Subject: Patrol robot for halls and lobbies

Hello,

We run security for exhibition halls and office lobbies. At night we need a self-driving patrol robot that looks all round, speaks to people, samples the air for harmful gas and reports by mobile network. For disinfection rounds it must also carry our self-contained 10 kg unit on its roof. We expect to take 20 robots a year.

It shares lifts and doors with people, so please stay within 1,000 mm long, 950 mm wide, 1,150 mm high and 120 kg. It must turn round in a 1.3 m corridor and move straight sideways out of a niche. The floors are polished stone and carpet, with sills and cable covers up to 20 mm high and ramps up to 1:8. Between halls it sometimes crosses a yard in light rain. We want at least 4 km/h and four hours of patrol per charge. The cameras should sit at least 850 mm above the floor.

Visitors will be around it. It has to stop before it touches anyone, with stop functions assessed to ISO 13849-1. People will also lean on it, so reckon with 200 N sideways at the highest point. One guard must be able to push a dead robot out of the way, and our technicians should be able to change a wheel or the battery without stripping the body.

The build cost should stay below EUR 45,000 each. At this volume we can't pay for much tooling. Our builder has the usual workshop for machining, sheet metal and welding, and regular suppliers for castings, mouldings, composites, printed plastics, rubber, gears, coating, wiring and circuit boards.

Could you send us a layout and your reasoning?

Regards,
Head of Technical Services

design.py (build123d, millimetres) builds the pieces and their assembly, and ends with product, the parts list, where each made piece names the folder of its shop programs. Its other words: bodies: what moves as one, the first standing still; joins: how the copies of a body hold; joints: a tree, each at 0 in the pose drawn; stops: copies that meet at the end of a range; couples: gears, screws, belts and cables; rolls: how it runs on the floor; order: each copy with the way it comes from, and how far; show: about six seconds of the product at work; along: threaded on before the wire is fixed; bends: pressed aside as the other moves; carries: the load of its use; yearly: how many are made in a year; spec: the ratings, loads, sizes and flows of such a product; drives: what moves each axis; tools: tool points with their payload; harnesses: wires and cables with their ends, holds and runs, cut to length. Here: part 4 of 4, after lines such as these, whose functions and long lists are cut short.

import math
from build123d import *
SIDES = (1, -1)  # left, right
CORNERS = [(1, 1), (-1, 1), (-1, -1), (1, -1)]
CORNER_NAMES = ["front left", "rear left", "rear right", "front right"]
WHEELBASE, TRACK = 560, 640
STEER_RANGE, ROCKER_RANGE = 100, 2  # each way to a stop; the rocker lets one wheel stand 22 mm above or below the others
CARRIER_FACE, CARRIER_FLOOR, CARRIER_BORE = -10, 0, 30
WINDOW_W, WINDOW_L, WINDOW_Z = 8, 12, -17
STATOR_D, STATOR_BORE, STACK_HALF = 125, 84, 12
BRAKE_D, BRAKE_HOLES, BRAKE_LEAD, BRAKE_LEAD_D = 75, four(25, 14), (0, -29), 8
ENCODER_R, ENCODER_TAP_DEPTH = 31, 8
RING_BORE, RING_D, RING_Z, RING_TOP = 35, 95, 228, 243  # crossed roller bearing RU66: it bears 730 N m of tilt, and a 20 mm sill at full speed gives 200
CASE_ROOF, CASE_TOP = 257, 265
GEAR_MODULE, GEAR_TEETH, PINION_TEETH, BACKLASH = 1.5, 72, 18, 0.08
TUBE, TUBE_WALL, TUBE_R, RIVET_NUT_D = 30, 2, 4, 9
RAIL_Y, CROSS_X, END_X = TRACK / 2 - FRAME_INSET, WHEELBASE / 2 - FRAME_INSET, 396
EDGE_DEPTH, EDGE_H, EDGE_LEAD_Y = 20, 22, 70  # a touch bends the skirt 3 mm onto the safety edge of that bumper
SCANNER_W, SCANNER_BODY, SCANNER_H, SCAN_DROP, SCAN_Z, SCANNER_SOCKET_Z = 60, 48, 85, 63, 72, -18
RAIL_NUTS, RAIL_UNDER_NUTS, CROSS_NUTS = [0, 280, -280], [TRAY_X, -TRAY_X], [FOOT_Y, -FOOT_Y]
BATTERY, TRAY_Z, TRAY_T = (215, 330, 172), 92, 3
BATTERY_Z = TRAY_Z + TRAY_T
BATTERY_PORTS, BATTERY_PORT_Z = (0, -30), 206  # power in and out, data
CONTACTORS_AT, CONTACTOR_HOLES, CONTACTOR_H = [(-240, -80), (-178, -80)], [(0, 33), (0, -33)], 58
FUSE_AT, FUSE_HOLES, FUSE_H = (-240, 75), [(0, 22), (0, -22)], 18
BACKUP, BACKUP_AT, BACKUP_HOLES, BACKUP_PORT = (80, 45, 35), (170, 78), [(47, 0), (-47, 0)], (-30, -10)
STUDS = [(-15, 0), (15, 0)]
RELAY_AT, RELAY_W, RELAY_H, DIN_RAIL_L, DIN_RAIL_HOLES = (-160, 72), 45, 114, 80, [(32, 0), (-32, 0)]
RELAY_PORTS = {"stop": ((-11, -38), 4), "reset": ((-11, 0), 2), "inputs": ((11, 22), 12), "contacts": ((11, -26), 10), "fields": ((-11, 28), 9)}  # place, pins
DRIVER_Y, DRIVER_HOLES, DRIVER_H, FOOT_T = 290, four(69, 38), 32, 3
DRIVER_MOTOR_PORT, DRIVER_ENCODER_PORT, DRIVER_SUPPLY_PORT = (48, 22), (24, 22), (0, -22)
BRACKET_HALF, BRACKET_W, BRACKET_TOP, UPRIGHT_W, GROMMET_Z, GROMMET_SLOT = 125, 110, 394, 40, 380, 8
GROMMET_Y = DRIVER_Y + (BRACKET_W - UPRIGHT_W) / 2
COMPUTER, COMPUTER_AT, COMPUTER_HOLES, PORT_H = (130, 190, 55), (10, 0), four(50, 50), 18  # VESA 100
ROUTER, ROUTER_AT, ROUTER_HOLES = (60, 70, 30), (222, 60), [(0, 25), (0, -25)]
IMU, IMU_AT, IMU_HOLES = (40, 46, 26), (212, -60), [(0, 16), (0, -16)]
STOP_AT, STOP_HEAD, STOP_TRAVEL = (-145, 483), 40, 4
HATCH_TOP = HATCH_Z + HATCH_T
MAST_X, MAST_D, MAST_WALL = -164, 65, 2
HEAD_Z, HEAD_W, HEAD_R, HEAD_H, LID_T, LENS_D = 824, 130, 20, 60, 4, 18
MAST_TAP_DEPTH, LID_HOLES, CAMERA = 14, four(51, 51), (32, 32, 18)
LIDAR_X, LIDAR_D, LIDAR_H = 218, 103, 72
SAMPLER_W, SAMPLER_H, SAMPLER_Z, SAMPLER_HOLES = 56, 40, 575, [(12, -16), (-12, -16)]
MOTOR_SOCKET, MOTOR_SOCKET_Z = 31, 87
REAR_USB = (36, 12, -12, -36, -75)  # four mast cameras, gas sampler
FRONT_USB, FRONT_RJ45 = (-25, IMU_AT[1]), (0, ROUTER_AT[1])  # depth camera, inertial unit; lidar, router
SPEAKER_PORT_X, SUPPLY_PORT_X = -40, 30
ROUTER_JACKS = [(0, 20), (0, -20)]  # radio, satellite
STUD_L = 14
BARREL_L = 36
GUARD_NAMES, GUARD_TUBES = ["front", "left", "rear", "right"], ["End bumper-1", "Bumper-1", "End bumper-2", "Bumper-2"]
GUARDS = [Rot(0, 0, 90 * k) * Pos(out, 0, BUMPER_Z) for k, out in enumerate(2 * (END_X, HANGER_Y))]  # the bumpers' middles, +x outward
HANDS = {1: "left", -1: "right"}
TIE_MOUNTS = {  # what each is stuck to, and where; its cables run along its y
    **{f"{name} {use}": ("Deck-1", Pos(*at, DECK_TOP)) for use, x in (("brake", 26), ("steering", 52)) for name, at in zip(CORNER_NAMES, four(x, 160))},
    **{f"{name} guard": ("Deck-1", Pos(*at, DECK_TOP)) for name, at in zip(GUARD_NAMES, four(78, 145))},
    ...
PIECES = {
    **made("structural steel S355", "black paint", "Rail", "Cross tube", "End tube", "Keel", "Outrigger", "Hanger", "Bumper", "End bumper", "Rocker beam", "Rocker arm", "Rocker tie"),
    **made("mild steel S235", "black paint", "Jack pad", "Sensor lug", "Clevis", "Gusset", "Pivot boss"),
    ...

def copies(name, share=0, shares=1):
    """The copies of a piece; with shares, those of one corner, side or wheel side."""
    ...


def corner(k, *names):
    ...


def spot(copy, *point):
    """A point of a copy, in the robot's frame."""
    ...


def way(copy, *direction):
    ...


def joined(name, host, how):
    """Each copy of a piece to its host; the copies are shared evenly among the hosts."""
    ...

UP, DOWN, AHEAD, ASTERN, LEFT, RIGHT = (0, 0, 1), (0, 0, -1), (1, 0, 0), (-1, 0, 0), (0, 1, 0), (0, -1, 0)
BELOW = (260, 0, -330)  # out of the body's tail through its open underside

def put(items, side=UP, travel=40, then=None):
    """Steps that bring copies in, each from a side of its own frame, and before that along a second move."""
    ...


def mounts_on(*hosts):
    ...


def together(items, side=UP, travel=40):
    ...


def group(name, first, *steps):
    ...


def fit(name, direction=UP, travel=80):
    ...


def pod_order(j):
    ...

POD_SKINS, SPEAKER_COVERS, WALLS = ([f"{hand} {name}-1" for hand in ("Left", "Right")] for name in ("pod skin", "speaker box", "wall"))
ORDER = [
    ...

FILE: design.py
    *group("front axle", ["Rocker beam-1"], put("Rocker arm"), put("Rocker tie"), put("Pivot boss"), put("Rocker nut"), put("Rocker cap"), put("Pivot bush", UP, 20),
           fit("front left module", UP, 240), fit("front right module", UP, 240), put("Rocker screw")),
    *fit("front axle", DOWN, 330), *put("Locating sleeve", UP, 60), *put("Pivot sleeve", UP, 60), *put("Pivot bolt", UP, 90), *put("Pivot nut", UP, 22),
    *group("deck", ["Deck-1"], put("Deck nut"), put("Standoff", DOWN), put("Shelf post"), put("Post screw"), put("Battery pad", DOWN), put("Battery grommet"), put("Data grommet"),
           put("Guard grommet"), put("Bay seal"), mounts_on("Deck-1")),
    *fit("deck", UP, 180), *put("Deck screw"),
    *group("battery", ["Battery tray-1"], put("Battery", UP, 180)), *fit("battery", DOWN, 260), *put("Tray screw"),
    *put("Cable bracket", UP, 160), *put("Wheel grommet", UP, 20), *put("Wheel driver", UP, 160), *put("Driver screw"),
    *put("Power board"), *put("Control board"), *put("Terminal comb"), *put("Board screw"), *put("Contactor"), *put("Main fuse"), *put("Backup battery"), *put("Switchgear screw"),
    *put("DIN rail"), *put("Rail screw"), *put("Safety relay"), *put("End bracket"),
    *group("skirt", ["Skirt-1"], put("Well seal", DOWN)), *fit("skirt", UP, 420), *put("Skirt sleeve"), *put("Skirt washer"), *put("Skirt screw"),
    *group("shelf", ["Shelf-1"], put("Computer"), put("Router"), put("Inertial unit"), put("Unit screw"), mounts_on("Shelf-1")), *fit("shelf"), *put("Shelf screw"),
    *group("lidar", ["Lidar plinth-1"], put("Plinth insert"), together(["Lidar-1", "Lidar window-1"]), put("Lidar screw", UP, 60)),
    *group("post", ["Post foot-1"], put("Post insert"), put("Post grommet"), put("Intake tube", UP, 60), put("Post tube", UP, 260), put("Post cap")),
    *group("tail panel", ["Tail panel-1"], put("Panel insert"), put(["Isolator-1", "Charge socket-1", "Reset button-1", "Release button-1"], UP, 80),
           put(["Isolator nut-1", *copies("Panel nut")[:3]], UP, 55)),
    *group("nose camera", ["Camera bezel-1"], put("Bezel insert"), put("Depth camera"), put("Camera screw")),
    *[step for j in range(2) for step in group(f"fan {j + 1}", copies("Fan", j, 2), put(copies("Fan guard", j, 2)), put(copies("Guard screw", j, 2)))],
    *group("doubler", ["Roof doubler-1"], put("Hatch nut")),
    *group("spine", ["Spine skin-1"], fit("doubler", LEFT, 290), put("Left wall", LEFT), put("Right wall", RIGHT), put(["Seam gasket-1"], DOWN), put(["Seam gasket-2"]),
           put("Lidar grommet"), fit("lidar"), put("Plinth screw"), fit("post"), put("Foot screw", UP, 52, BELOW), put("Gas sampler", DOWN, 45, BELOW), put("Sampler screw"),
           fit("nose camera", AHEAD), put("Bezel screw"),
           [{"put": [f"@fan {n}"], "path": [[130 * v for v in way(f"Fan-{n}", *DOWN)], [0, 0, -260]]} for n in (1, 2)],
           *[together([f"Fan filter-{n}", f"Filter mat-{n}"]) for n in (1, 2)], put("Fan screw"), put("Pod stay"), put("Stay screw"), mounts_on(*WALLS),
           put("Exhaust grommet"), [{"put": ["@tail panel"], "path": [[150, 0, 0], [0, 0, -280]]}], put("Panel screw")),
    *fit("spine", UP, 240), *put("Spine washer"), *put("Spine screw"),
    *group("mast", ["Mast tube-1"], put("Mast plug", DOWN)),
    *group("head", ["Mast head-1"], put("Lid insert"), put("Camera pane")),
    *group("roof plate", ["Roof plate-1"], put("Mast grommet"), mounts_on("Roof plate-1"), fit("mast"), put("Mast screw"), put("Radio antenna"), put(["Antenna nut-2"]),
           fit("head"), put("Head screw", UP, 80), put("Camera", LEFT, 60)),
    *put("Hatch gasket"), *fit("roof plate"), *put("Hatch screw"), *put("Lid gasket"),
    *group("lid", ["Head lid-1"], put("Satellite antenna"), put(["Antenna nut-1"])), *fit("lid"), *put("Lid screw"),
    *pod_order(0), *pod_order(1),
]

NUT_TUBES = [tube for name, nuts in (("Rail", RAIL_NUTS), ("Rail", RAIL_UNDER_NUTS), ("Cross tube", CROSS_NUTS)) for tube in copies(name) for _ in nuts]
RAIL_ENDS, ROCKER_ENDS = sorted(2 * copies("Rail")), 2 * copies("Rocker beam") + copies("Rocker arm")

JOINS = [
    # Frame and rocker are MIG welded in jigs, to which the posts are screwed, and drilled afterwards; the body's seams are TIG welded and ground flush.
    *[[tube, rail, "weld"] for tube in copies("Cross tube") + copies("End tube") for rail in copies("Rail")],
    *[join for name, host in [
        ("Outrigger", "Rail"), ("Keel", ["Cross tube-1"]), ("Keel", ["End tube-1"]), ("Clevis", ["Cross tube-1", "Keel-1"]), ("Gusset", "Keel"), ("Gusset", ["Clevis-2"]),
        ("Hanger", copies("Outrigger") + [f"End tube-{n}" for n in (1, 2, 2, 1)]), ("Hanger", [GUARD_TUBES[k] for k in (1, 1, 3, 3, 0, 2, 2, 0)]),
        ("Skirt post", copies("Outrigger") + RAIL_ENDS), ("Module post", ["Rail-1", "Outrigger-2", "Outrigger-3", "Rail-2"]), ("Jack pad", "End bumper"), ("Sensor lug", GUARD_TUBES),
        ("Rocker arm", "Rocker beam"), ("Rocker arm", "Rocker tie"), ("Pivot boss", ["Rocker beam-1", "Rocker tie-1"])] for join in joined(name, host, "weld")],
    *[[wall, roof, "weld"] for wall in WALLS for roof in ("Spine skin-1", "Roof doubler-1")],
    *joined("Left pod side", "Left pod skin", "weld"), *joined("Right pod side", "Right pod skin", "weld"), *joined("Pod rib", POD_SKINS, "weld"),
    *joined("Rivet nut", NUT_TUBES, "crimp"), *joined("Rocker nut", ROCKER_ENDS, "crimp"),
    *[[bearing, axle, "press"] for bearing, axle in zip(copies("Wheel bearing inner")[1::2], copies("Axle"))],
    *[join for name, host in [
        ("Tube cap", RAIL_ENDS + copies("Outrigger") + sorted(2 * GUARD_TUBES)), ("Rocker cap", ROCKER_ENDS), ("Pivot bush", "Pivot boss"),
        ("Roof nut", POD_SKINS), ("Flank nut", ["Left pod side-1", "Right pod side-1"]), ("Panel insert", "Tail panel"), ("Exhaust grommet", "Spine skin"),
        ("Deck nut", "Deck"), ("Standoff", "Deck"), ("Hatch nut", "Roof doubler"), ("Stator carrier", "Axle"),
        ("Wheel bearing outer", "Wheel cover"), ("Wheel seal", "Wheel cover"), ("Disc pin", copies("Wheel cover")[::2]), ("Tyre", "Rim"),
        ("Rotor pin", "Rim"), ("Stop pin", "Gear case"), ("Kingpin seal", "Gear case"), ("Gear grommet", "Steering gear"), ("Case dowel", "Module plate"),
        ("Axle grommet", "Axle"), ("Crown grommet", "Crown"), ("Post grommet", "Post foot"), ("Lid insert", "Mast head"), ("Plinth insert", "Lidar plinth"),
        ("Post insert", "Post foot"), ("Bezel insert", "Camera bezel"), ("Box insert", SPEAKER_COVERS)] for join in joined(name, host, "press")],
    *[join for name, host in [
        ("Battery grommet", "Deck"), ("Data grommet", "Deck"), ("Guard grommet", "Deck"), ("Wheel grommet", "Cable bracket"),
        ("Lidar grommet", "Spine skin"), ("Mast grommet", "Roof plate"), ("Safety relay", "DIN rail"), ("End bracket", "DIN rail")] for join in joined(name, host, "snap")],
    *[join for name, host in [
        ("Wheel stator", "Stator carrier"), ("Wheel rotor", "Rim"), ("Encoder ring", copies("Wheel cover")[1::2]), ("Battery pad", "Deck"),
        ("Seam gasket", WALLS), ("Bay seal", "Deck"), ("Well seal", "Skirt"), ("Mast plug", "Mast tube"), ("Post foot", "Post tube"), ("Post cap", "Post tube"),
        ("Intake tube", "Post cap"), ("Camera pane", "Mast head"), ("Speaker", SPEAKER_COVERS),
        ("Rocker buffer", ["Outrigger-1", "Outrigger-4"]), ("End safety edge", "End bumper"), ("Side safety edge", "Bumper"),
        ("Lamp tray", POD_SKINS), ("Tail lens", "Lamp tray"), ("Tail lamp", "Lamp tray")] for join in joined(name, host, "glue")],
    *joined("Tie mount", [host for host, _ in TIE_MOUNTS.values()], "glue"),
]

MODULE_PIECES = ["Module plate", "Kingpin bearing outer", "Bearing screw", "Gear case", "Case dowel", "Case screw", "Stop pin", "Kingpin seal", "Steering motor", "Gearbox screw"]
ROCKER_PIECES = ["Rocker beam", "Rocker arm", "Rocker tie", "Rocker nut", "Rocker cap", "Rocker screw", "Pivot boss", "Pivot bush"]
BODIES = {"chassis": ["Rail-1"], "left stop button": ["Stop button-1"], "right stop button": ["Stop button-2"],
          "rocker": [*[copy for name in ROCKER_PIECES for copy in copies(name)], *corner(0, *MODULE_PIECES), *corner(3, *MODULE_PIECES)]}
JOINTS = [{"name": "rocker", "type": "hinge", "on": "chassis", "moves": "rocker", "at": spot("Pivot boss-2", 0, 0, 0), "axis": AHEAD, "range": [-ROCKER_RANGE, ROCKER_RANGE],
           "holds_by": "load"}]  # the ground sets it
STOPS = [*[{"joint": f"{hand} stop", "at": STOP_TRAVEL, "between": [f"Stop button-{n}", f"Stop switch-{n}"]} for n, hand in enumerate(HANDS.values(), 1)],
         {"joint": "rocker", "at": ROCKER_RANGE, "between": ["Module plate-1", "Rocker buffer-1"]},
         {"joint": "rocker", "at": -ROCKER_RANGE, "between": ["Module plate-4", "Rocker buffer-2"]}]
COUPLES, DRIVES = [], []
for k, name in enumerate(CORNER_NAMES):
    carrier = "rocker" if CORNERS[k][0] > 0 else "chassis"
    BODIES[f"{name} fork"] = corner(
        k, "Crown", "Kingpin", "Outer leg", "Inner leg", "Leg screw", "Crown screw", "Crown grommet", "Steering gear", "Gear screw", "Gear grommet",
        "Kingpin bearing inner", "Axle", "Axle key", "Axle nut", "Axle bolt", "Axle grommet", "Wheel spacer", "Wheel bearing inner",
        "Stator carrier", "Wheel stator", "Brake", "Brake screw", "Encoder head", "Encoder screw")
    BODIES[f"{name} wheel"] = corner(
        k, "Rim", "Tyre", "Wheel rotor", "Rotor pin", "Wheel cover", "Cover screw", "Wheel bearing outer", "Wheel seal", "Brake disc", "Brake hub", "Hub screw", "Disc pin", "Encoder ring")
    BODIES[f"{name} pinion"] = corner(k, "Steering shaft", "Pinion", "Pinion key", "Set screw")
    JOINTS += [
        {"name": f"{name} steering", "type": "hinge", "on": carrier, "moves": f"{name} fork", "at": spot(f"Kingpin-{k + 1}", 0, 0, (RING_Z + RING_TOP) / 2), "axis": UP, "range": [-STEER_RANGE, STEER_RANGE]},
        {"name": f"{name} wheel", "type": "hinge", "on": f"{name} fork", "moves": f"{name} wheel", "at": spot(f"Axle-{k + 1}", 0, 0, 0), "axis": LEFT},
        {"name": f"{name} pinion", "type": "hinge", "on": carrier, "moves": f"{name} pinion", "at": spot(f"Pinion-{k + 1}", 0, 0, CASE_TOP), "axis": UP}]
    STOPS += [{"joint": f"{name} steering", "at": s * STEER_RANGE, "between": corner(k, "Steering gear", "Stop pin")} for s in SIDES]
    COUPLES.append({"follows": f"{name} pinion", "drive": f"{name} steering", "ratio": -GEAR_TEETH / PINION_TEETH, "between": corner(k, "Pinion", "Steering gear")})
    DRIVES += [  # steering: 0.19 N m at 3000 rpm through 20:1 and 4:1
        {"joint": f"{name} steering", "by": corner(k, "Steering motor", "Steering shaft"), "rated": 13, "peak": 26, "speed": 225},
        {"joint": f"{name} wheel", "by": corner(k, "Wheel stator", "Wheel rotor"), "rated": 7, "peak": 18, "speed": 720, "brake": True}]
JOINTS += [{"name": f"{hand} stop", "type": "slide", "on": "chassis", "moves": f"{hand} stop button", "at": spot(f"Stop button-{n}", 0, 0, 0), "axis": inward, "range": [0, STOP_TRAVEL],
            "holds_by": [f"Stop switch-{n}", f"Stop button-{n}"]} for n, hand, inward in ((1, "left", RIGHT), (2, "right", LEFT))]


# ---------------------------------------------------------------- wiring, all
# Rails, with every drive at its rating at once; the drives' peaks, 79 A together, last 2 s at most
#   BAT    25.6 V, 38 A: the battery's only power port, 50 A fuse, isolator, power board (Battery lead, Isolator lead); its BMS counts the charge and tells it on CAN (Battery data)
#   DRIVE  25.6 V, 30.4 A: power board, two contactors in series, and back (Contactor loop, Contactor link)
#   WHEEL  25.6 V, 9.2 A a side behind 20 A: dual driver (Driver), which feeds motor and encoder of two wheels (Wheel)
#   STEER  25.6 V, 3 A each behind 5 A: gearmotors with their own drivers and encoders, on CAN (Steering)
#   LOGIC  25.6 V, 4.2 A behind 7.5 A: computer (Computer supply), and from it USB 5 V, PoE and sound for cameras, inertial unit, gas sampler, lidar, router and speakers
#   AUX    25.6 V, 2 A behind 3 A: control board (Control supply), safety relay (Relay inputs), contactor coils (Coils), STO inputs, scanners (Guard), backup battery (Backup)
#   BRAKE  25.6 V, 1.4 A behind 2 A: a safety contact of its own in the plus, the four brakes (Wheel), the control board's switch in the minus
#   CHARGE 29.2 V, 10 A: socket on the tail (Charge inlet), inlet relay, 15 A fuse, BAT
#   +12V   1.2 A from the control board: headlamps, tail lamps and fans on its low-side switches (Lamps, Fans)
# A stop button (Stop circuit), a scanner (Guard, Relay fields) or a safety edge (Guard) opens the relay's five safety contacts (Relay contacts): the brakes close,
# both STO inputs of each wheel driver fall, and the contactors drop. No motor can feed a brake, and the drives' software has no part in it.
# The scanners stop the robot before it touches: from 1.26 m/s it runs 165 mm in 130 ms of delay and brakes in 330 mm laden, or 680 down a 1:8 ramp.
# With 250 mm for toes and tolerance, the field reaches 1300 mm beyond the skirt on each side that leads. At 0.3 m/s it reaches 340.
# Down a slope steeper than 1:12, to 10 degrees, it reaches 1800 and 410; the control board knows such a slope by drives that hold back more than 2.2 N m a wheel.
# At the foot of a ramp and beside walls the robot creeps at 0.1 m/s, which the edges' stroke suits, and the field reaches 200.
# The control board picks the fields from the drives' encoders, without the computer; a scanner that hears nothing for 100 ms takes its longest.
# A scanner's stop resets itself 2 s after its field is clear; after a stop button or an edge, the blue button on the tail does it (Reset).
# A reset is taken only while both mirror contacts are closed; DRIVE is then charged through 10 ohm, and the contactors follow 0.3 s later.
# While the yellow button on the tail is held, the backup battery opens the brakes (Release), so that a stopped or dead robot can be pushed.
# The charging socket is dead until the charger's own voltage pulls in the inlet relay through the plug's pilot, so a pack whose BMS has cut out is charged too.
# The pilot also takes the safety relay's supply away. Below 23 V the power board sheds LOGIC and AUX, and takes them back at 25 V.
# With the isolator off and no charger, only the backup battery's lead is live on the boards. The battery is plugged in last of all.
# CAN runs at 250 kbit/s and has a terminator on each board. No steering plug fits a socket that is fed past the contactors.
# A pod's leads let it slide 150 mm out on its stays, where an arm reaches their plugs.
def end(copy, by, at, out, row=None, **words):
    return {"on": copy, "by": by, "at": spot(copy, *at), "out": way(copy, *out), **({"row": way(copy, *row)} if row else {}), **words}


def header(board, ref, **words):
    return {"board": f"{board} board-1", "ref": ref, **words}


def grip(copy, z=-1, **words):
    return {"by": copy, "at": spot(copy, 0, 0, z), "along": way(copy, *UP), **words}


def tie(mount, d, **words):
    """A cable tie on a mount, round a bundle d across."""
    copy = f"Tie mount-{list(TIE_MOUNTS).index(mount) + 1}"
    return {"tie": copy, "at": spot(copy, 0, 0, 5.2 + d / 2), "along": way(copy, *LEFT), **words}


def stud(copy, k, height, out):
    return end(copy, "ring M6", (*STUDS[k], height), out, UP)


def terminal(ref):
    return header("Power", ref, by="ring M5", out=ASTERN)


def relay(port, **words):
    at, pins = RELAY_PORTS[port]
    return end("Safety relay-1", f"pluggable 3.81 {pins}", (*at, RELAY_H), UP, LEFT, **words)


def computer(by, face, along):
    x, y = face[:2]
    return end("Computer-1", by, (x * COMPUTER[0] / 2 if x else along, y * COMPUTER[1] / 2 if y else along, PORT_H), face, (abs(y), abs(x), 0), keyed="labels")


def harness(name, after, ends, runs, holds=None, **conductors):
    return {"name": name, "after": after, "ends": ends, "holds": holds or {}, "runs": runs, **conductors}


def straight(*cores):
    """Wires from end a to end b, pin for pin: net, size and colour, amps."""
    return [[net, f"a.{k + 1}", f"b.{k + 1}", size, amps] for k, (net, size, amps) in enumerate(cores)]


def supply(rail, amps, size):
    return [(rail, f"{size} red", amps), ("GND", f"{size} black", amps)]


def cable(kind, d, start, finish, *cores):
    """Its cores are net, pin, pin, colour and amps."""
    return {"kind": kind, "d": d, "from": start, "to": finish, "cores": [[net, str(a), str(b), colour, amps] for net, a, b, colour, amps in cores]}


def can_pair(high=3, low=4):
    return [cable("1x2x0.22 twisted pair", 2.8, "a", "b", ("CANH", high, high, "yellow", 0.05), ("CANL", low, low, "green", 0.05))]


def covered(*via, cover="braid"):
    return {"via": list(via), "cover": cover}


def lead(kind, d, start="a", finish="b", amps=0.3):
    return {"kind": kind, "d": d, "from": start, "to": finish, "amps": amps}


ON_DECK, IN_SKIRT, IN_SPINE, UNDER_ROOF, LAST = "Safety relay-1", "Skirt screw-1", "Spine screw-1", "Hatch screw-1", "Pod screw-8"
ISOLATOR_PLUG = {"by": "SB50", "at": [-268, 104, 396], "row": LEFT, "keyed": "red housing, which doesn't fit the battery's grey one", "after": IN_SPINE}  # behind the left wall's window
HEAVY_RED, HEAVY_BLACK, BAT_AMPS, DRIVE_AMPS = "10 mm2 silicone red", "10 mm2 silicone black", 38, 30.4
ENCODER_CORES = [("+5V", "red"), ("GND", "black"), ("DATA_A", "white"), ("DATA_B", "grey")]
EDGE_NETS = [(f"EDGE{n}_A", f"EDGE{n}_B") for n in (1, 2, 3, 4)]
RELAY_INPUTS = ["ARMED", "GND", "MIRROR_OUT", "MIRROR_IN", *[net for pair in EDGE_NETS for net in pair]]
FIELD_NETS = [(f"FIELD{n}_A", f"FIELD{n}_B") for n in (1, 2, 3, 4)]
RELAY_FIELDS = [*[net for pair in FIELD_NETS for net in pair], "SAFE"]
RELAY_CONTACTS = [("AUX", "COIL1", 0.1), ("AUX", "COIL2", 0.1), ("AUX", "STO_A", 0.05), ("AUX", "STO_B", 0.05), ("BRAKE", "BRAKE_FEED", 1.4)]
COIL_NETS = [("COIL1", "GND", "MIRROR_OUT", "MIRROR_MID"), ("COIL2", "GND", "MIRROR_MID", "MIRROR_IN")]
RELEASE_NETS = ["BACKUP", "RELEASE", "BRAKE_N", "GND"]


def corner_harnesses(k):
    """A wheel's lead is sealed into the axle's grommet with neutral silicone, is threaded through its module and gets its three plugs on the bench."""
    (sx, sy), n, name = CORNERS[k], k + 1, CORNER_NAMES[k]
    hub, fork = (lambda *p: spot(f"Axle-{n}", *p)), (lambda *p: spot(f"Crown-{n}", *p))
    at = lambda x, y, z: [sx * x, sy * y, z]
    driver = lambda by, x, y: end(f"Wheel driver-{1 + k // 2}", by, (sx * sy * x, y, DRIVER_H), UP, AHEAD, **plugged)
    plugged = {"fitted_in_place": True, "keyed": "length", "after": IN_SKIRT}
    return [
        harness(f"Wheel {name}", f"Axle grommet-{n}",
                {"motor": end(f"Wheel stator-{n}", "lead", (0, -STATOR_BORE / 2, WINDOW_Z), LEFT, AHEAD),
                 "brake": end(f"Brake-{n}", "JST GH 2", (*BRAKE_LEAD, CARRIER_FLOOR), DOWN, AHEAD),
                 "encoder": end(f"Encoder head-{n}", "JST GH 4", (0, ENCODER_R - 6, WINDOW_Z), RIGHT, AHEAD),
                 "jacket": {"by": "strip", "at": hub(0, 0, -33.5), "along": way(f"Axle-{n}", *UP), "body": f"{name} fork"},
                 "phases": driver("Mini-Fit 2x2", *DRIVER_MOTOR_PORT), "feedback": driver("JST GH 5", *DRIVER_ENCODER_PORT), "board": header("Power", f"J{20 + k}", **plugged)},
                [["motor", 50, hub(0, -12, WINDOW_Z), "jacket"], ["brake", 52, hub(0, -27, -12), hub(0, -12, -13), "jacket"], ["encoder", 32, hub(0, 10, WINDOW_Z), "jacket"],
                 ["jacket", 25, "axle"], covered("axle", 166, fork(0, -90, 128), fork(0, -82, 190), "crown"),
                 covered("crown", 330, fork(0, -10, 217), fork(0, 6, 242), fork(0, 0, 300), at(255, TRACK / 2, 362), at(190, GROMMET_Y, 386), "bracket"), covered("bracket", 36, "split"),
                 ["split", 75, "phases"], ["split", 105, at(40, 318, 362), "feedback"], covered("split", 220, at(60, 280, 365), at(30, 215, 300), "deck", 125, at(22, 85, 325), "board", cover="twisted")],
                {"axle": grip(f"Axle grommet-{n}", -2.5), "crown": grip(f"Crown grommet-{n}", -2.5, after=f"Axle nut-{n}"), "bracket": grip(f"Wheel grommet-{n}", after=IN_SKIRT),
                 "split": {"at": at(89, GROMMET_Y - 2, GROMMET_Z - 4), "along": at(1, 0.2, 0.3)}, "deck": tie(f"{name} brake", 1.8, after=IN_SKIRT)},
                wires=[*[[f"PHASE_{phase}", f"motor.{j + 1}", f"phases.{j + 1}", f"AWG18 PTFE {colour}", 4.6] for j, (phase, colour) in enumerate(zip("UVW", ("yellow", "green", "blue")))],
                       ["BRAKE_P", "brake.1", "board.1", "AWG26 PTFE orange", 0.35], ["BRAKE_N", "brake.2", "board.2", "AWG26 PTFE brown", 0.35],
                       *[[net, f"encoder.{j + 1}", f"jacket.{j + 1}", f"AWG28 PTFE {colour}", 0.1] for j, (net, colour) in enumerate(ENCODER_CORES)]],
                cables=[cable("2x2x0.08 screened twisted pair robot cable", 3.5, "jacket", "feedback",
                              *[(net, j + 1, j + 1, colour, 0.1) for j, (net, colour) in enumerate(ENCODER_CORES)], ("SCREEN", 5, 5, "drain", 0))]),
        harness(f"Steering {name}", IN_SKIRT,
                {"a": header("Power", f"J{4 + k}", keyed="length"), "b": end(f"Steering motor-{n}", "Micro-Fit 2x2", (MOTOR_SOCKET, 0, MOTOR_SOCKET_Z), AHEAD, LEFT)},
                [covered("a", 135, at(44, 88, 335), "deck", 240, at(66, 222, 305), at(120, 272, 350), "b")], {"deck": tie(f"{name} steering", 5)},
                wires=straight(*supply(f"STEER{n}", 3, "AWG18 PTFE")), cables=can_pair()),
    ]


def guard_harness(k):
    """Safety edge and scanner of one bumper: up a hanger and through a grommet in the deck."""
    name, s = GUARD_NAMES[k], SIDES[k // 2]
    near = lambda *p: [round(v, 3) for v in (GUARDS[k] * Pos(*p)).position]
    at = lambda x, y, z: [s * x, s * y, z]
    edge = f"{('End', 'Side')[k % 2]} safety edge-{1 + k // 2}"
    if k % 2:
        over, ties = [140, at(-112, 335, 238), "floor", 180, at(-98, 240, 325), "deck", 125, at(-66, 88, 332)], {}
    else:
        over, ties = [170, at(335, 140, 234), "floor", 145, at(240, 175, 320), "rail", 125, at(95, 182, 292), "deck", 125, at(66, 88, 332)], {"rail": tie(f"{HANDS[s]} rail", 8.4)}
    return harness(f"Guard {name}", ON_DECK,
                   {"scanner": end(f"Safety scanner-{k + 1}", "M12 8", (0, SCANNER_W / 2, SCANNER_SOCKET_Z), LEFT), "edge": end(edge, "lead", (TUBE / 2 + 5, EDGE_LEAD_Y, EDGE_H / 2), UP),
                    "board": header("Power", f"J{24 + k}", keyed="length", fitted_in_place=True)},
                   [["scanner", 135, "hanger"], ["edge", 105, "hanger"], covered("hanger", *over, "board", cover="ties")],
                   {"hanger": {"tie": f"Hanger-{(5, 2, 7, 4)[k]}", "at": near(0, CROSS_X - TUBE / 2 - 4.4, 75), "along": UP},
                    "floor": grip(f"Guard grommet-{k + 1}", -1.5), "deck": tie(f"{name} guard", 8.4), **ties},
                   cables=[cable("3x2x0.25 twisted pair cable", 4.3, "scanner", "board", ("AUX", 2, 1, "brown", 0.16), ("GND", 7, 2, "blue", 0.16),
                                 ("CANH", 4, 3, "yellow", 0.05), ("CANL", 3, 4, "green", 0.05), (FIELD_NETS[k][0], 5, 7, "grey", 0.01), (FIELD_NETS[k][1], 6, 8, "pink", 0.01)),
                           cable("2x0.25 cable", 4.2, "edge", "board", (EDGE_NETS[k][0], 1, 5, "brown", 0.01), (EDGE_NETS[k][1], 2, 6, "white", 0.01))])


def side_harnesses(j):
    s, hand = SIDES[j], HANDS[SIDES[j]]
    plus, minus = supply(("WHEEL_L", "WHEEL_R")[j], 4.6, "AWG16 silicone")  # on high-current contacts
    pins = {1: plus, 2: plus, 4: ("STO_A", "AWG24 PTFE orange", 0.02), 5: minus, 6: minus, 8: ("STO_B", "AWG24 PTFE violet", 0.02)}
    return [
        harness(f"Driver {hand}", ON_DECK,
                {"a": header("Power", f"J{2 + j}", keyed="length", amps=13), "b": end(f"Wheel driver-{j + 1}", "Mini-Fit 2x4", (*DRIVER_SUPPLY_PORT, DRIVER_H), UP, AHEAD, amps=13)},
                [["a", 145, [0, s * 88, 343], "deck", 160, [0, s * 218, 326], [0, s * 246, 355], "b"]], {"deck": tie(f"{hand} driver", 8)},
                wires=[[net, f"a.{pin}", f"b.{pin}", size, amps] for pin, (net, size, amps) in pins.items()], cables=can_pair(3, 7)),
        harness(f"Lamps {hand}", IN_SPINE,
                {"a": header("Control", f"J{2 + j}", keyed="alike on both sides"), "head": end(f"Headlamp-{j + 1}", "JST XH 2", (0, 0, -STUD_L), DOWN, AHEAD),
                 "tail": end(f"Tail lamp-{j + 1}", "JST XH 2", (0, 0, -6), DOWN, AHEAD)},
                [covered("a", 130, [194, s * 80, 335], "wall"), ["wall", 115, [196, s * 127, 440], "nose", 360, [285, s * 140, 456], [280, s * 230, 440], [290, s * 315, 460], "head"],
                 ["wall", 245, [160, s * 127, 510], "front", 150, "rear", 520, [-170, s * 122, 540], [-215, s * 160, 495], [-320, s * 275, 455], "tail"]],
                {"wall": tie(f"{hand} lamps", 4), "nose": tie(f"{hand} headlamp", 2.8), "front": tie(f"{hand} top front", 2.8), "rear": tie(f"{hand} top rear", 2.8)},
                wires=[["+12V", "a.1", "head.1", "AWG24 red", 0.35], ["HEAD", "a.2", "head.2", "AWG24 white", 0.35],
                       ["+12V", "a.3", "tail.1", "AWG24 red", 0.13], ["TAIL", "a.4", "tail.2", "AWG24 brown", 0.13]]),
        harness(f"Speaker {hand}", IN_SPINE,
                {"a": computer("JST XH 2", (0, s, 0), SPEAKER_PORT_X), "b": end(f"Speaker-{j + 1}", "JST XH 2", (27, 0, 4), DOWN, LEFT, keyed="colour")},
                [covered("a", 420, [-55, s * 215, 450], [-185, s * 250, 485], "b", cover="twisted")], wires=straight(("AUDIO+", "AWG24 red", 0.8), ("AUDIO-", "AWG24 black", 0.8))),
    ]


CAMERA_ENDS = {f"camera{k}": end(f"Camera-{k + 1}", "JST GH 4", (0, 0, -CAMERA[2]), DOWN, AHEAD, keyed="labels") for k in range(4)}

HARNESSES = [
    *[one for k in range(4) for one in corner_harnesses(k)], *side_harnesses(0), *side_harnesses(1), *[guard_harness(k) for k in range(4)],

    harness("Battery lead", ON_DECK,  # its four lugs are torqued from above on the open deck
            {"battery": end("Battery-1", "SB50", (-BATTERY[0] / 2, BATTERY_PORTS[0], BATTERY_PORT_Z - BATTERY_Z), ASTERN, LEFT, fitted_in_place=True, keyed="grey housing", after=LAST),
             "fuse": stud("Main fuse-1", 1, FUSE_H, RIGHT), "fused": stud("Main fuse-1", 0, FUSE_H, RIGHT), "minus": terminal("J1"), "plus": terminal("J11"),
             "plug": {**ISOLATOR_PLUG, "out": DOWN, "mates": "Isolator lead.plug"}},
            [["battery", 125, [-195, 0, 226], "deck", 97, [-220, 22, 317], "fuse"], ["deck", 120, [-192, 2, 317], "tie", 45, "minus"], ["tie", 41, "plus"],
             ["tie", 220, [-190, 14, 335], [-240, 70, 335], "plug"], ["plug", 170, [-265, 55, 328], "fused"]],
            {"deck": grip("Battery grommet-1", -1.5), "tie": tie("battery", 13)},
            wires=[["PACK", "battery.1", "fuse.1", HEAVY_RED, BAT_AMPS], ["GND", "battery.2", "minus.1", HEAVY_BLACK, BAT_AMPS],
                   ["FUSED", "fused.1", "plug.2", HEAVY_RED, BAT_AMPS], ["BAT", "plug.1", "plus.1", HEAVY_RED, BAT_AMPS]]),
    harness("Isolator lead", "Isolator nut-1",  # bolted to the isolator on the bench
            {"plug": {**ISOLATOR_PLUG, "out": UP, "mates": "Battery lead.plug"},
             **{name: end("Isolator-1", "ring M6", (x, 0, -BARREL_L), RIGHT, DOWN) for name, x in (("in", 12), ("out", -12))}},
            [["plug", 69, "wall", 155, [-315, 100, 545], "in"], ["wall", 175, [-315, 80, 550], "out"]], {"wall": tie("isolator", 13, after="Panel screw-1")},
            wires=[["FUSED", "plug.2", "in.1", HEAVY_RED, BAT_AMPS], ["BAT", "out.1", "plug.1", HEAVY_RED, BAT_AMPS]]),
    harness("Contactor loop", ON_DECK,
            {"out": terminal("J12"), "back": terminal("J13"), "first": stud("Contactor-1", 0, CONTACTOR_H, LEFT), "second": stud("Contactor-2", 1, CONTACTOR_H, LEFT)},
            [["out", 43, "tie", 180, [-195, -40, 300], [-248, -32, 319], "first"], ["back", 41, "tie"], ["tie", 110, [-172, -24, 318], "second"]], {"tie": tie("contactors", 13)},
            wires=[["BAT", "out.1", "first.1", HEAVY_RED, DRIVE_AMPS], ["DRIVE", "second.1", "back.1", HEAVY_RED, DRIVE_AMPS]]),
    harness("Contactor link", ON_DECK, {"a": stud("Contactor-1", 1, CONTACTOR_H, (-0.6, -0.8, 0)), "b": stud("Contactor-2", 0, CONTACTOR_H, (0.6, -0.8, 0))},
            [["a", 118, [-209, -126, 350], "b"]], wires=straight(("LINK", HEAVY_RED, DRIVE_AMPS))),
    harness("Battery data", ON_DECK,
            {"a": end("Battery-1", "M8 4", (-BATTERY[0] / 2, BATTERY_PORTS[1], BATTERY_PORT_Z - BATTERY_Z), ASTERN), "b": header("Power", "J18", fitted_in_place=True)},
            [["a", 125, [-195, -30, 226], "deck", 275, [-185, -22, 358], [-85, -30, 355], "b"]], {"deck": grip("Data grommet-1", -1.5)},
            cables=[cable("1x2x0.25 twisted pair cable", 4.2, "a", "b", ("CANH", 2, 1, "yellow", 0.05), ("CANL", 4, 2, "green", 0.05))]),
    harness("Charge inlet", IN_SPINE, {"a": header("Power", "J19"), "b": end("Charge socket-1", "screw", (0, 0, -BARREL_L), DOWN, AHEAD, pitch=6)},
            [["a", 170, [-15, -12, 385], "shelf", 285, [-230, -5, 462], "b"]], {"shelf": tie("inlet", 7.8)},
            wires=straight(*supply("INLET", 10, "2.5 mm2 silicone"), ("PILOT", "1.5 mm2 silicone white", 0.04))),
    harness("Computer supply", "Shelf screw-1", {"a": header("Power", "J9", amps=8.5), "b": {**computer("Micro-Fit 2x2", RIGHT, SUPPLY_PORT_X), "amps": 8.5}},
            [covered("a", 145, [48, -52, 385], "shelf", 100, [40, -142, 426], "b")], {"shelf": tie("computer", 5)}, wires=straight(*supply("LOGIC", 4.2, "AWG18 PTFE")), cables=can_pair()),
    harness("Control supply", ON_DECK, {"a": header("Power", "J8"), "b": header("Control", "J1")}, [covered("a", 135, [122, -20, 348], "b")],
            wires=[*straight(*supply("AUX", 0.7, "AWG22 PTFE")), ["BRAKE_ON", "a.5", "b.5", "AWG24 PTFE orange", 0.01], ["SAFE", "a.6", "b.6", "AWG24 PTFE white", 0.01]], cables=can_pair()),
    harness("Backup", ON_DECK, {"a": header("Power", "J17"), "b": end("Backup battery-1", "JST XH 3", (*BACKUP_PORT, BACKUP[2]), UP, LEFT)}, [covered("a", 120, [110, 42, 345], "b")],
            wires=straight(("AUX", "AWG22 red", 0.2), ("GND", "AWG22 black", 1.4), ("BACKUP", "AWG22 orange", 1.4))),
    harness("Relay inputs", ON_DECK, {"a": header("Power", "J10"), "b": relay("inputs", exit=AHEAD)}, [covered("a", 160, [-82, 72, 380], "b")],
            wires=straight(*supply("ARMED", 0.2, "AWG22"), *[(net, "AWG24 blue", 0.01) for net in RELAY_INPUTS[2:]])),
    harness("Relay contacts", ON_DECK, {"a": header("Power", "J14"), "b": relay("contacts", exit=AHEAD)}, [covered("a", 160, [-72, 36, 378], "b")],
            wires=straight(*[(net, "AWG22 blue", amps) for *nets, amps in RELAY_CONTACTS for net in nets])),
    harness("Relay fields", ON_DECK, {"a": header("Power", "J28"), "b": relay("fields")}, [covered("a", 270, [-70, 70, 398], [-118, 90, 410], [-150, 98, 436], "b")],
            wires=straight(*[(net, "AWG24 blue", 0.01) for net in RELAY_FIELDS])),
    harness("Coils", ON_DECK, {"a": header("Power", "J15"), **{f"coil{n}": end(f"Contactor-{n}", "JST XH 4", (0, 19, CONTACTOR_H + 6), UP, AHEAD, keyed="length") for n in (1, 2)}},
            [covered("a", 135, [-85, -52, 365], "split"), ["split", 125, [-215, -61, 382], "coil1"], ["split", 55, "coil2"]], {"split": {"at": [-145, -58, 382], "along": AHEAD}},
            wires=[[net, f"a.{4 * k + j + 1}", f"coil{k + 1}.{j + 1}", f"AWG24 {colour}", 0.1]
                   for k, nets in enumerate(COIL_NETS) for j, (net, colour) in enumerate(zip(nets, ("blue", "black", "white", "grey")))]),
    harness("Release", IN_SPINE, {"a": header("Power", "J16"), "b": end("Release button-1", "JST XH 4", (0, 0, -BARREL_L), DOWN, AHEAD)},
            [covered("a", 170, [-35, -55, 385], "shelf", 280, [-230, -72, 462], "b")], {"shelf": tie("release", 4.4)},
            wires=straight(*[(net, f"AWG22 {colour}", 1.4) for net, colour in zip(RELEASE_NETS, ("red", "orange", "brown", "black"))])),
    harness("Stop circuit", IN_SPINE,  # each channel runs through both buttons in series
            {"a": relay("stop"), **{hand: end(f"Stop switch-{n}", "Micro-Fit 2x2", (0, 0, -BARREL_L), DOWN, AHEAD) for n, hand in enumerate(HANDS.values(), 1)}},
            [covered("a", 75, "split"),
             *[covered("split", 142, [-100, s * 52, 432], f"{hand} shelf", 400, [-45, s * 210, 425], [-70, s * 290, 440], [-130, s * 255, 475], hand) for s, hand in HANDS.items()]],
            {"split": {"at": [-150, 0, 445], "along": AHEAD}, **{f"{hand} shelf": tie(f"{hand} stop", 4.4) for hand in HANDS.values()}},
            wires=[[net, start, finish, f"AWG22 {colour}", 0.03] for net, start, finish, colour in (
                ("S11", "a.1", "left.1", "orange"), ("STOP_LINK1", "left.2", "right.1", "blue"), ("S12", "right.2", "a.2", "white"),
                ("S21", "a.3", "left.3", "violet"), ("STOP_LINK2", "left.4", "right.3", "brown"), ("S22", "right.4", "a.4", "grey"))]),
    harness("Reset", IN_SPINE, {"a": relay("reset"), "b": end("Reset button-1", "JST XH 2", (0, 0, -BARREL_L), DOWN, AHEAD, keyed="labels")},
            [covered("a", 270, [-195, 55, 460], [-290, -22, 498], "b", cover="twisted")], wires=straight(("S33", "AWG22 blue", 0.03), ("S34", "AWG22 white", 0.03))),
    harness("Fans", IN_SPINE, {"a": header("Control", "J4"), **{f"fan{j + 1}": end(f"Fan-{j + 1}", "lead", (-s * 37, -24, -25), DOWN, LEFT) for j, s in enumerate(SIDES)}},
            [covered("a", 150, [150, -66, 326], "front", 149, "rear", 150, [-115, -92, 341], "wall", 230, [-250, -40, 425], "split"), ["split", 65, "fan1"], ["split", 65, "fan2"]],
            {"front": tie("fans front", 4), "rear": tie("fans rear", 4), "wall": tie("fans", 4), "split": {"at": [-305, 0, 435], "along": AHEAD}},
            wires=[[net, f"a.{2 * n - 1 + j}", f"fan{n}.{1 + j}", f"AWG24 {colour}", 0.13] for n in (1, 2) for j, (net, colour) in enumerate((("+12V", "red"), ("FAN", "black")))]),
    harness("Lidar cable", IN_SPINE, {"a": end("Lidar-1", "lead", (-LIDAR_D / 2, 0, 8), ASTERN), "b": computer("RJ45", AHEAD, FRONT_RJ45[0])},
            [["a", 84, [132, 0, 624], "roof", 175, [138, 0, 480], "b"]], {"roof": grip("Lidar grommet-1")}, cables=[lead("Cat6 cable", 6)]),
    harness("Router cable", "Shelf screw-1", {"a": computer("RJ45", AHEAD, FRONT_RJ45[1]), "b": end("Router-1", "RJ45", (-ROUTER[0] / 2, 0, PORT_H), ASTERN, LEFT)},
            [["a", 80, "b"]], cables=[lead("Cat6 cable", 3.6)]),
    harness("Inertial cable", "Shelf screw-1", {"a": computer("USB-A", AHEAD, FRONT_USB[1]), "b": end("Inertial unit-1", "USB-C", (-IMU[0] / 2, 0, PORT_H), ASTERN, LEFT)},
            [["a", 80, "b"]], cables=[lead("USB cable", 3)]),
    harness("Depth camera cable", IN_SPINE, {"a": computer("USB-A", AHEAD, FRONT_USB[0]), "b": end("Depth camera-1", "USB-C", (0, 0, 0), DOWN, AHEAD)},
            [["a", 120, "shelf", 150, "b"]], {"shelf": tie("depth camera", 4)}, cables=[lead("USB cable", 4, amps=0.7)]),
    harness("Sampler cable", IN_SPINE, {"a": computer("USB-A", ASTERN, REAR_USB[4]), "b": end("Gas sampler-1", "USB-C", (30, 10, -SAMPLER_H / 2), AHEAD, LEFT)},
            [["a", 296, "b"]], cables=[lead("USB cable", 3)]),
    harness("Radio cable", UNDER_ROOF, {"a": end("Radio antenna-1", "SMA", (0, 0, -STUD_L), DOWN), "b": end("Router-1", "SMA", (*ROUTER_JACKS[0], ROUTER[2] + 4), UP, keyed="labels")},
            [["a", 145, [-120, 86, 532], "rear", 62, "front", 245, [190, 80, 520], "b"]], {"rear": tie("radio rear", 2.8), "front": tie("radio front", 2.8)}, cables=[lead("coax", 2.8, amps=0.05)]),
    harness("Mast", UNDER_ROOF,
            {**CAMERA_ENDS, **{f"usb{k}": computer("USB-A", ASTERN, REAR_USB[k]) for k in range(4)},
             "antenna": end("Satellite antenna-1", "SMA", (0, 0, -STUD_L), DOWN), "receiver": end("Router-1", "SMA", (*ROUTER_JACKS[1], ROUTER[2] + 4), UP, keyed="labels")},
            [*[[f"camera{k}", 115, "head"] for k in range(4)], ["antenna", 130, "head"], covered("head", 178, "foot", cover="ties"),
             *[["foot", 210, [-145, 0.7 * REAR_USB[k], 470], f"usb{k}"] for k in range(4)], ["foot", 165, [-125, 20, 545], "rear", 62, "front", 245, [190, 40, 520], "receiver"]],
            {"head": {"at": [MAST_X, 0, HEAD_Z - 60], "along": UP}, "foot": grip("Mast grommet-1", -2), "rear": tie("satellite rear", 2.8), "front": tie("satellite front", 2.8)},
            cables=[*[lead("USB cable", 3, f"camera{k}", f"usb{k}") for k in range(4)], lead("coax", 2.8, "antenna", "receiver", 0.05)]),
]

def steered(*angles):
    return {f"{name} steering": angle for name, angle in zip(CORNER_NAMES, angles)}


SPIN = round(math.degrees(math.atan2(WHEELBASE, TRACK)))  # every axle points at the robot's middle

product = {
    "name": "Four-wheel-steered patrol robot",
    "yearly": 20,
    "pieces": PIECES,
    "bodies": BODIES,
    "joins": JOINS,
    "joints": JOINTS,
    "stops": STOPS,
    "couples": COUPLES,
    "drives": DRIVES,
    "bends": [[f"Well seal-{n}", f"Steering motor-{n}"] for n in (1, 4)],
    "rolls": {"along": AHEAD, "wheels": [[f"{name} wheel", f"Tyre-{k + 1}"] for k, name in enumerate(CORNER_NAMES)]},
    "tools": [{"on": "Roof plate-1", "at": [0, 0, HATCH_TOP], "payload_kg": 10}],
    "carries": [{"on": ["Roof plate-1"], "newtons": 100}],
    "harnesses": HARNESSES,
    "order": ORDER,
    "show": [
        {"light": True, "seconds": 0.4},
        {"move": {"roll": 700}, "seconds": 1.8},
        {"move": steered(-SPIN, SPIN, -SPIN, SPIN), "seconds": 0.7},
        {"move": steered(90, 90, 90, 90), "seconds": 1},
        {"move": steered(0, 0, 0, 0), "seconds": 0.8},
        {"move": {"roll": 0}, "seconds": 1.8},
    ],
    "spec": {"size": [880, 836, 898], "grams": 87000, "volts": 25.6, "watts": 250, "run_hours": 4},
}
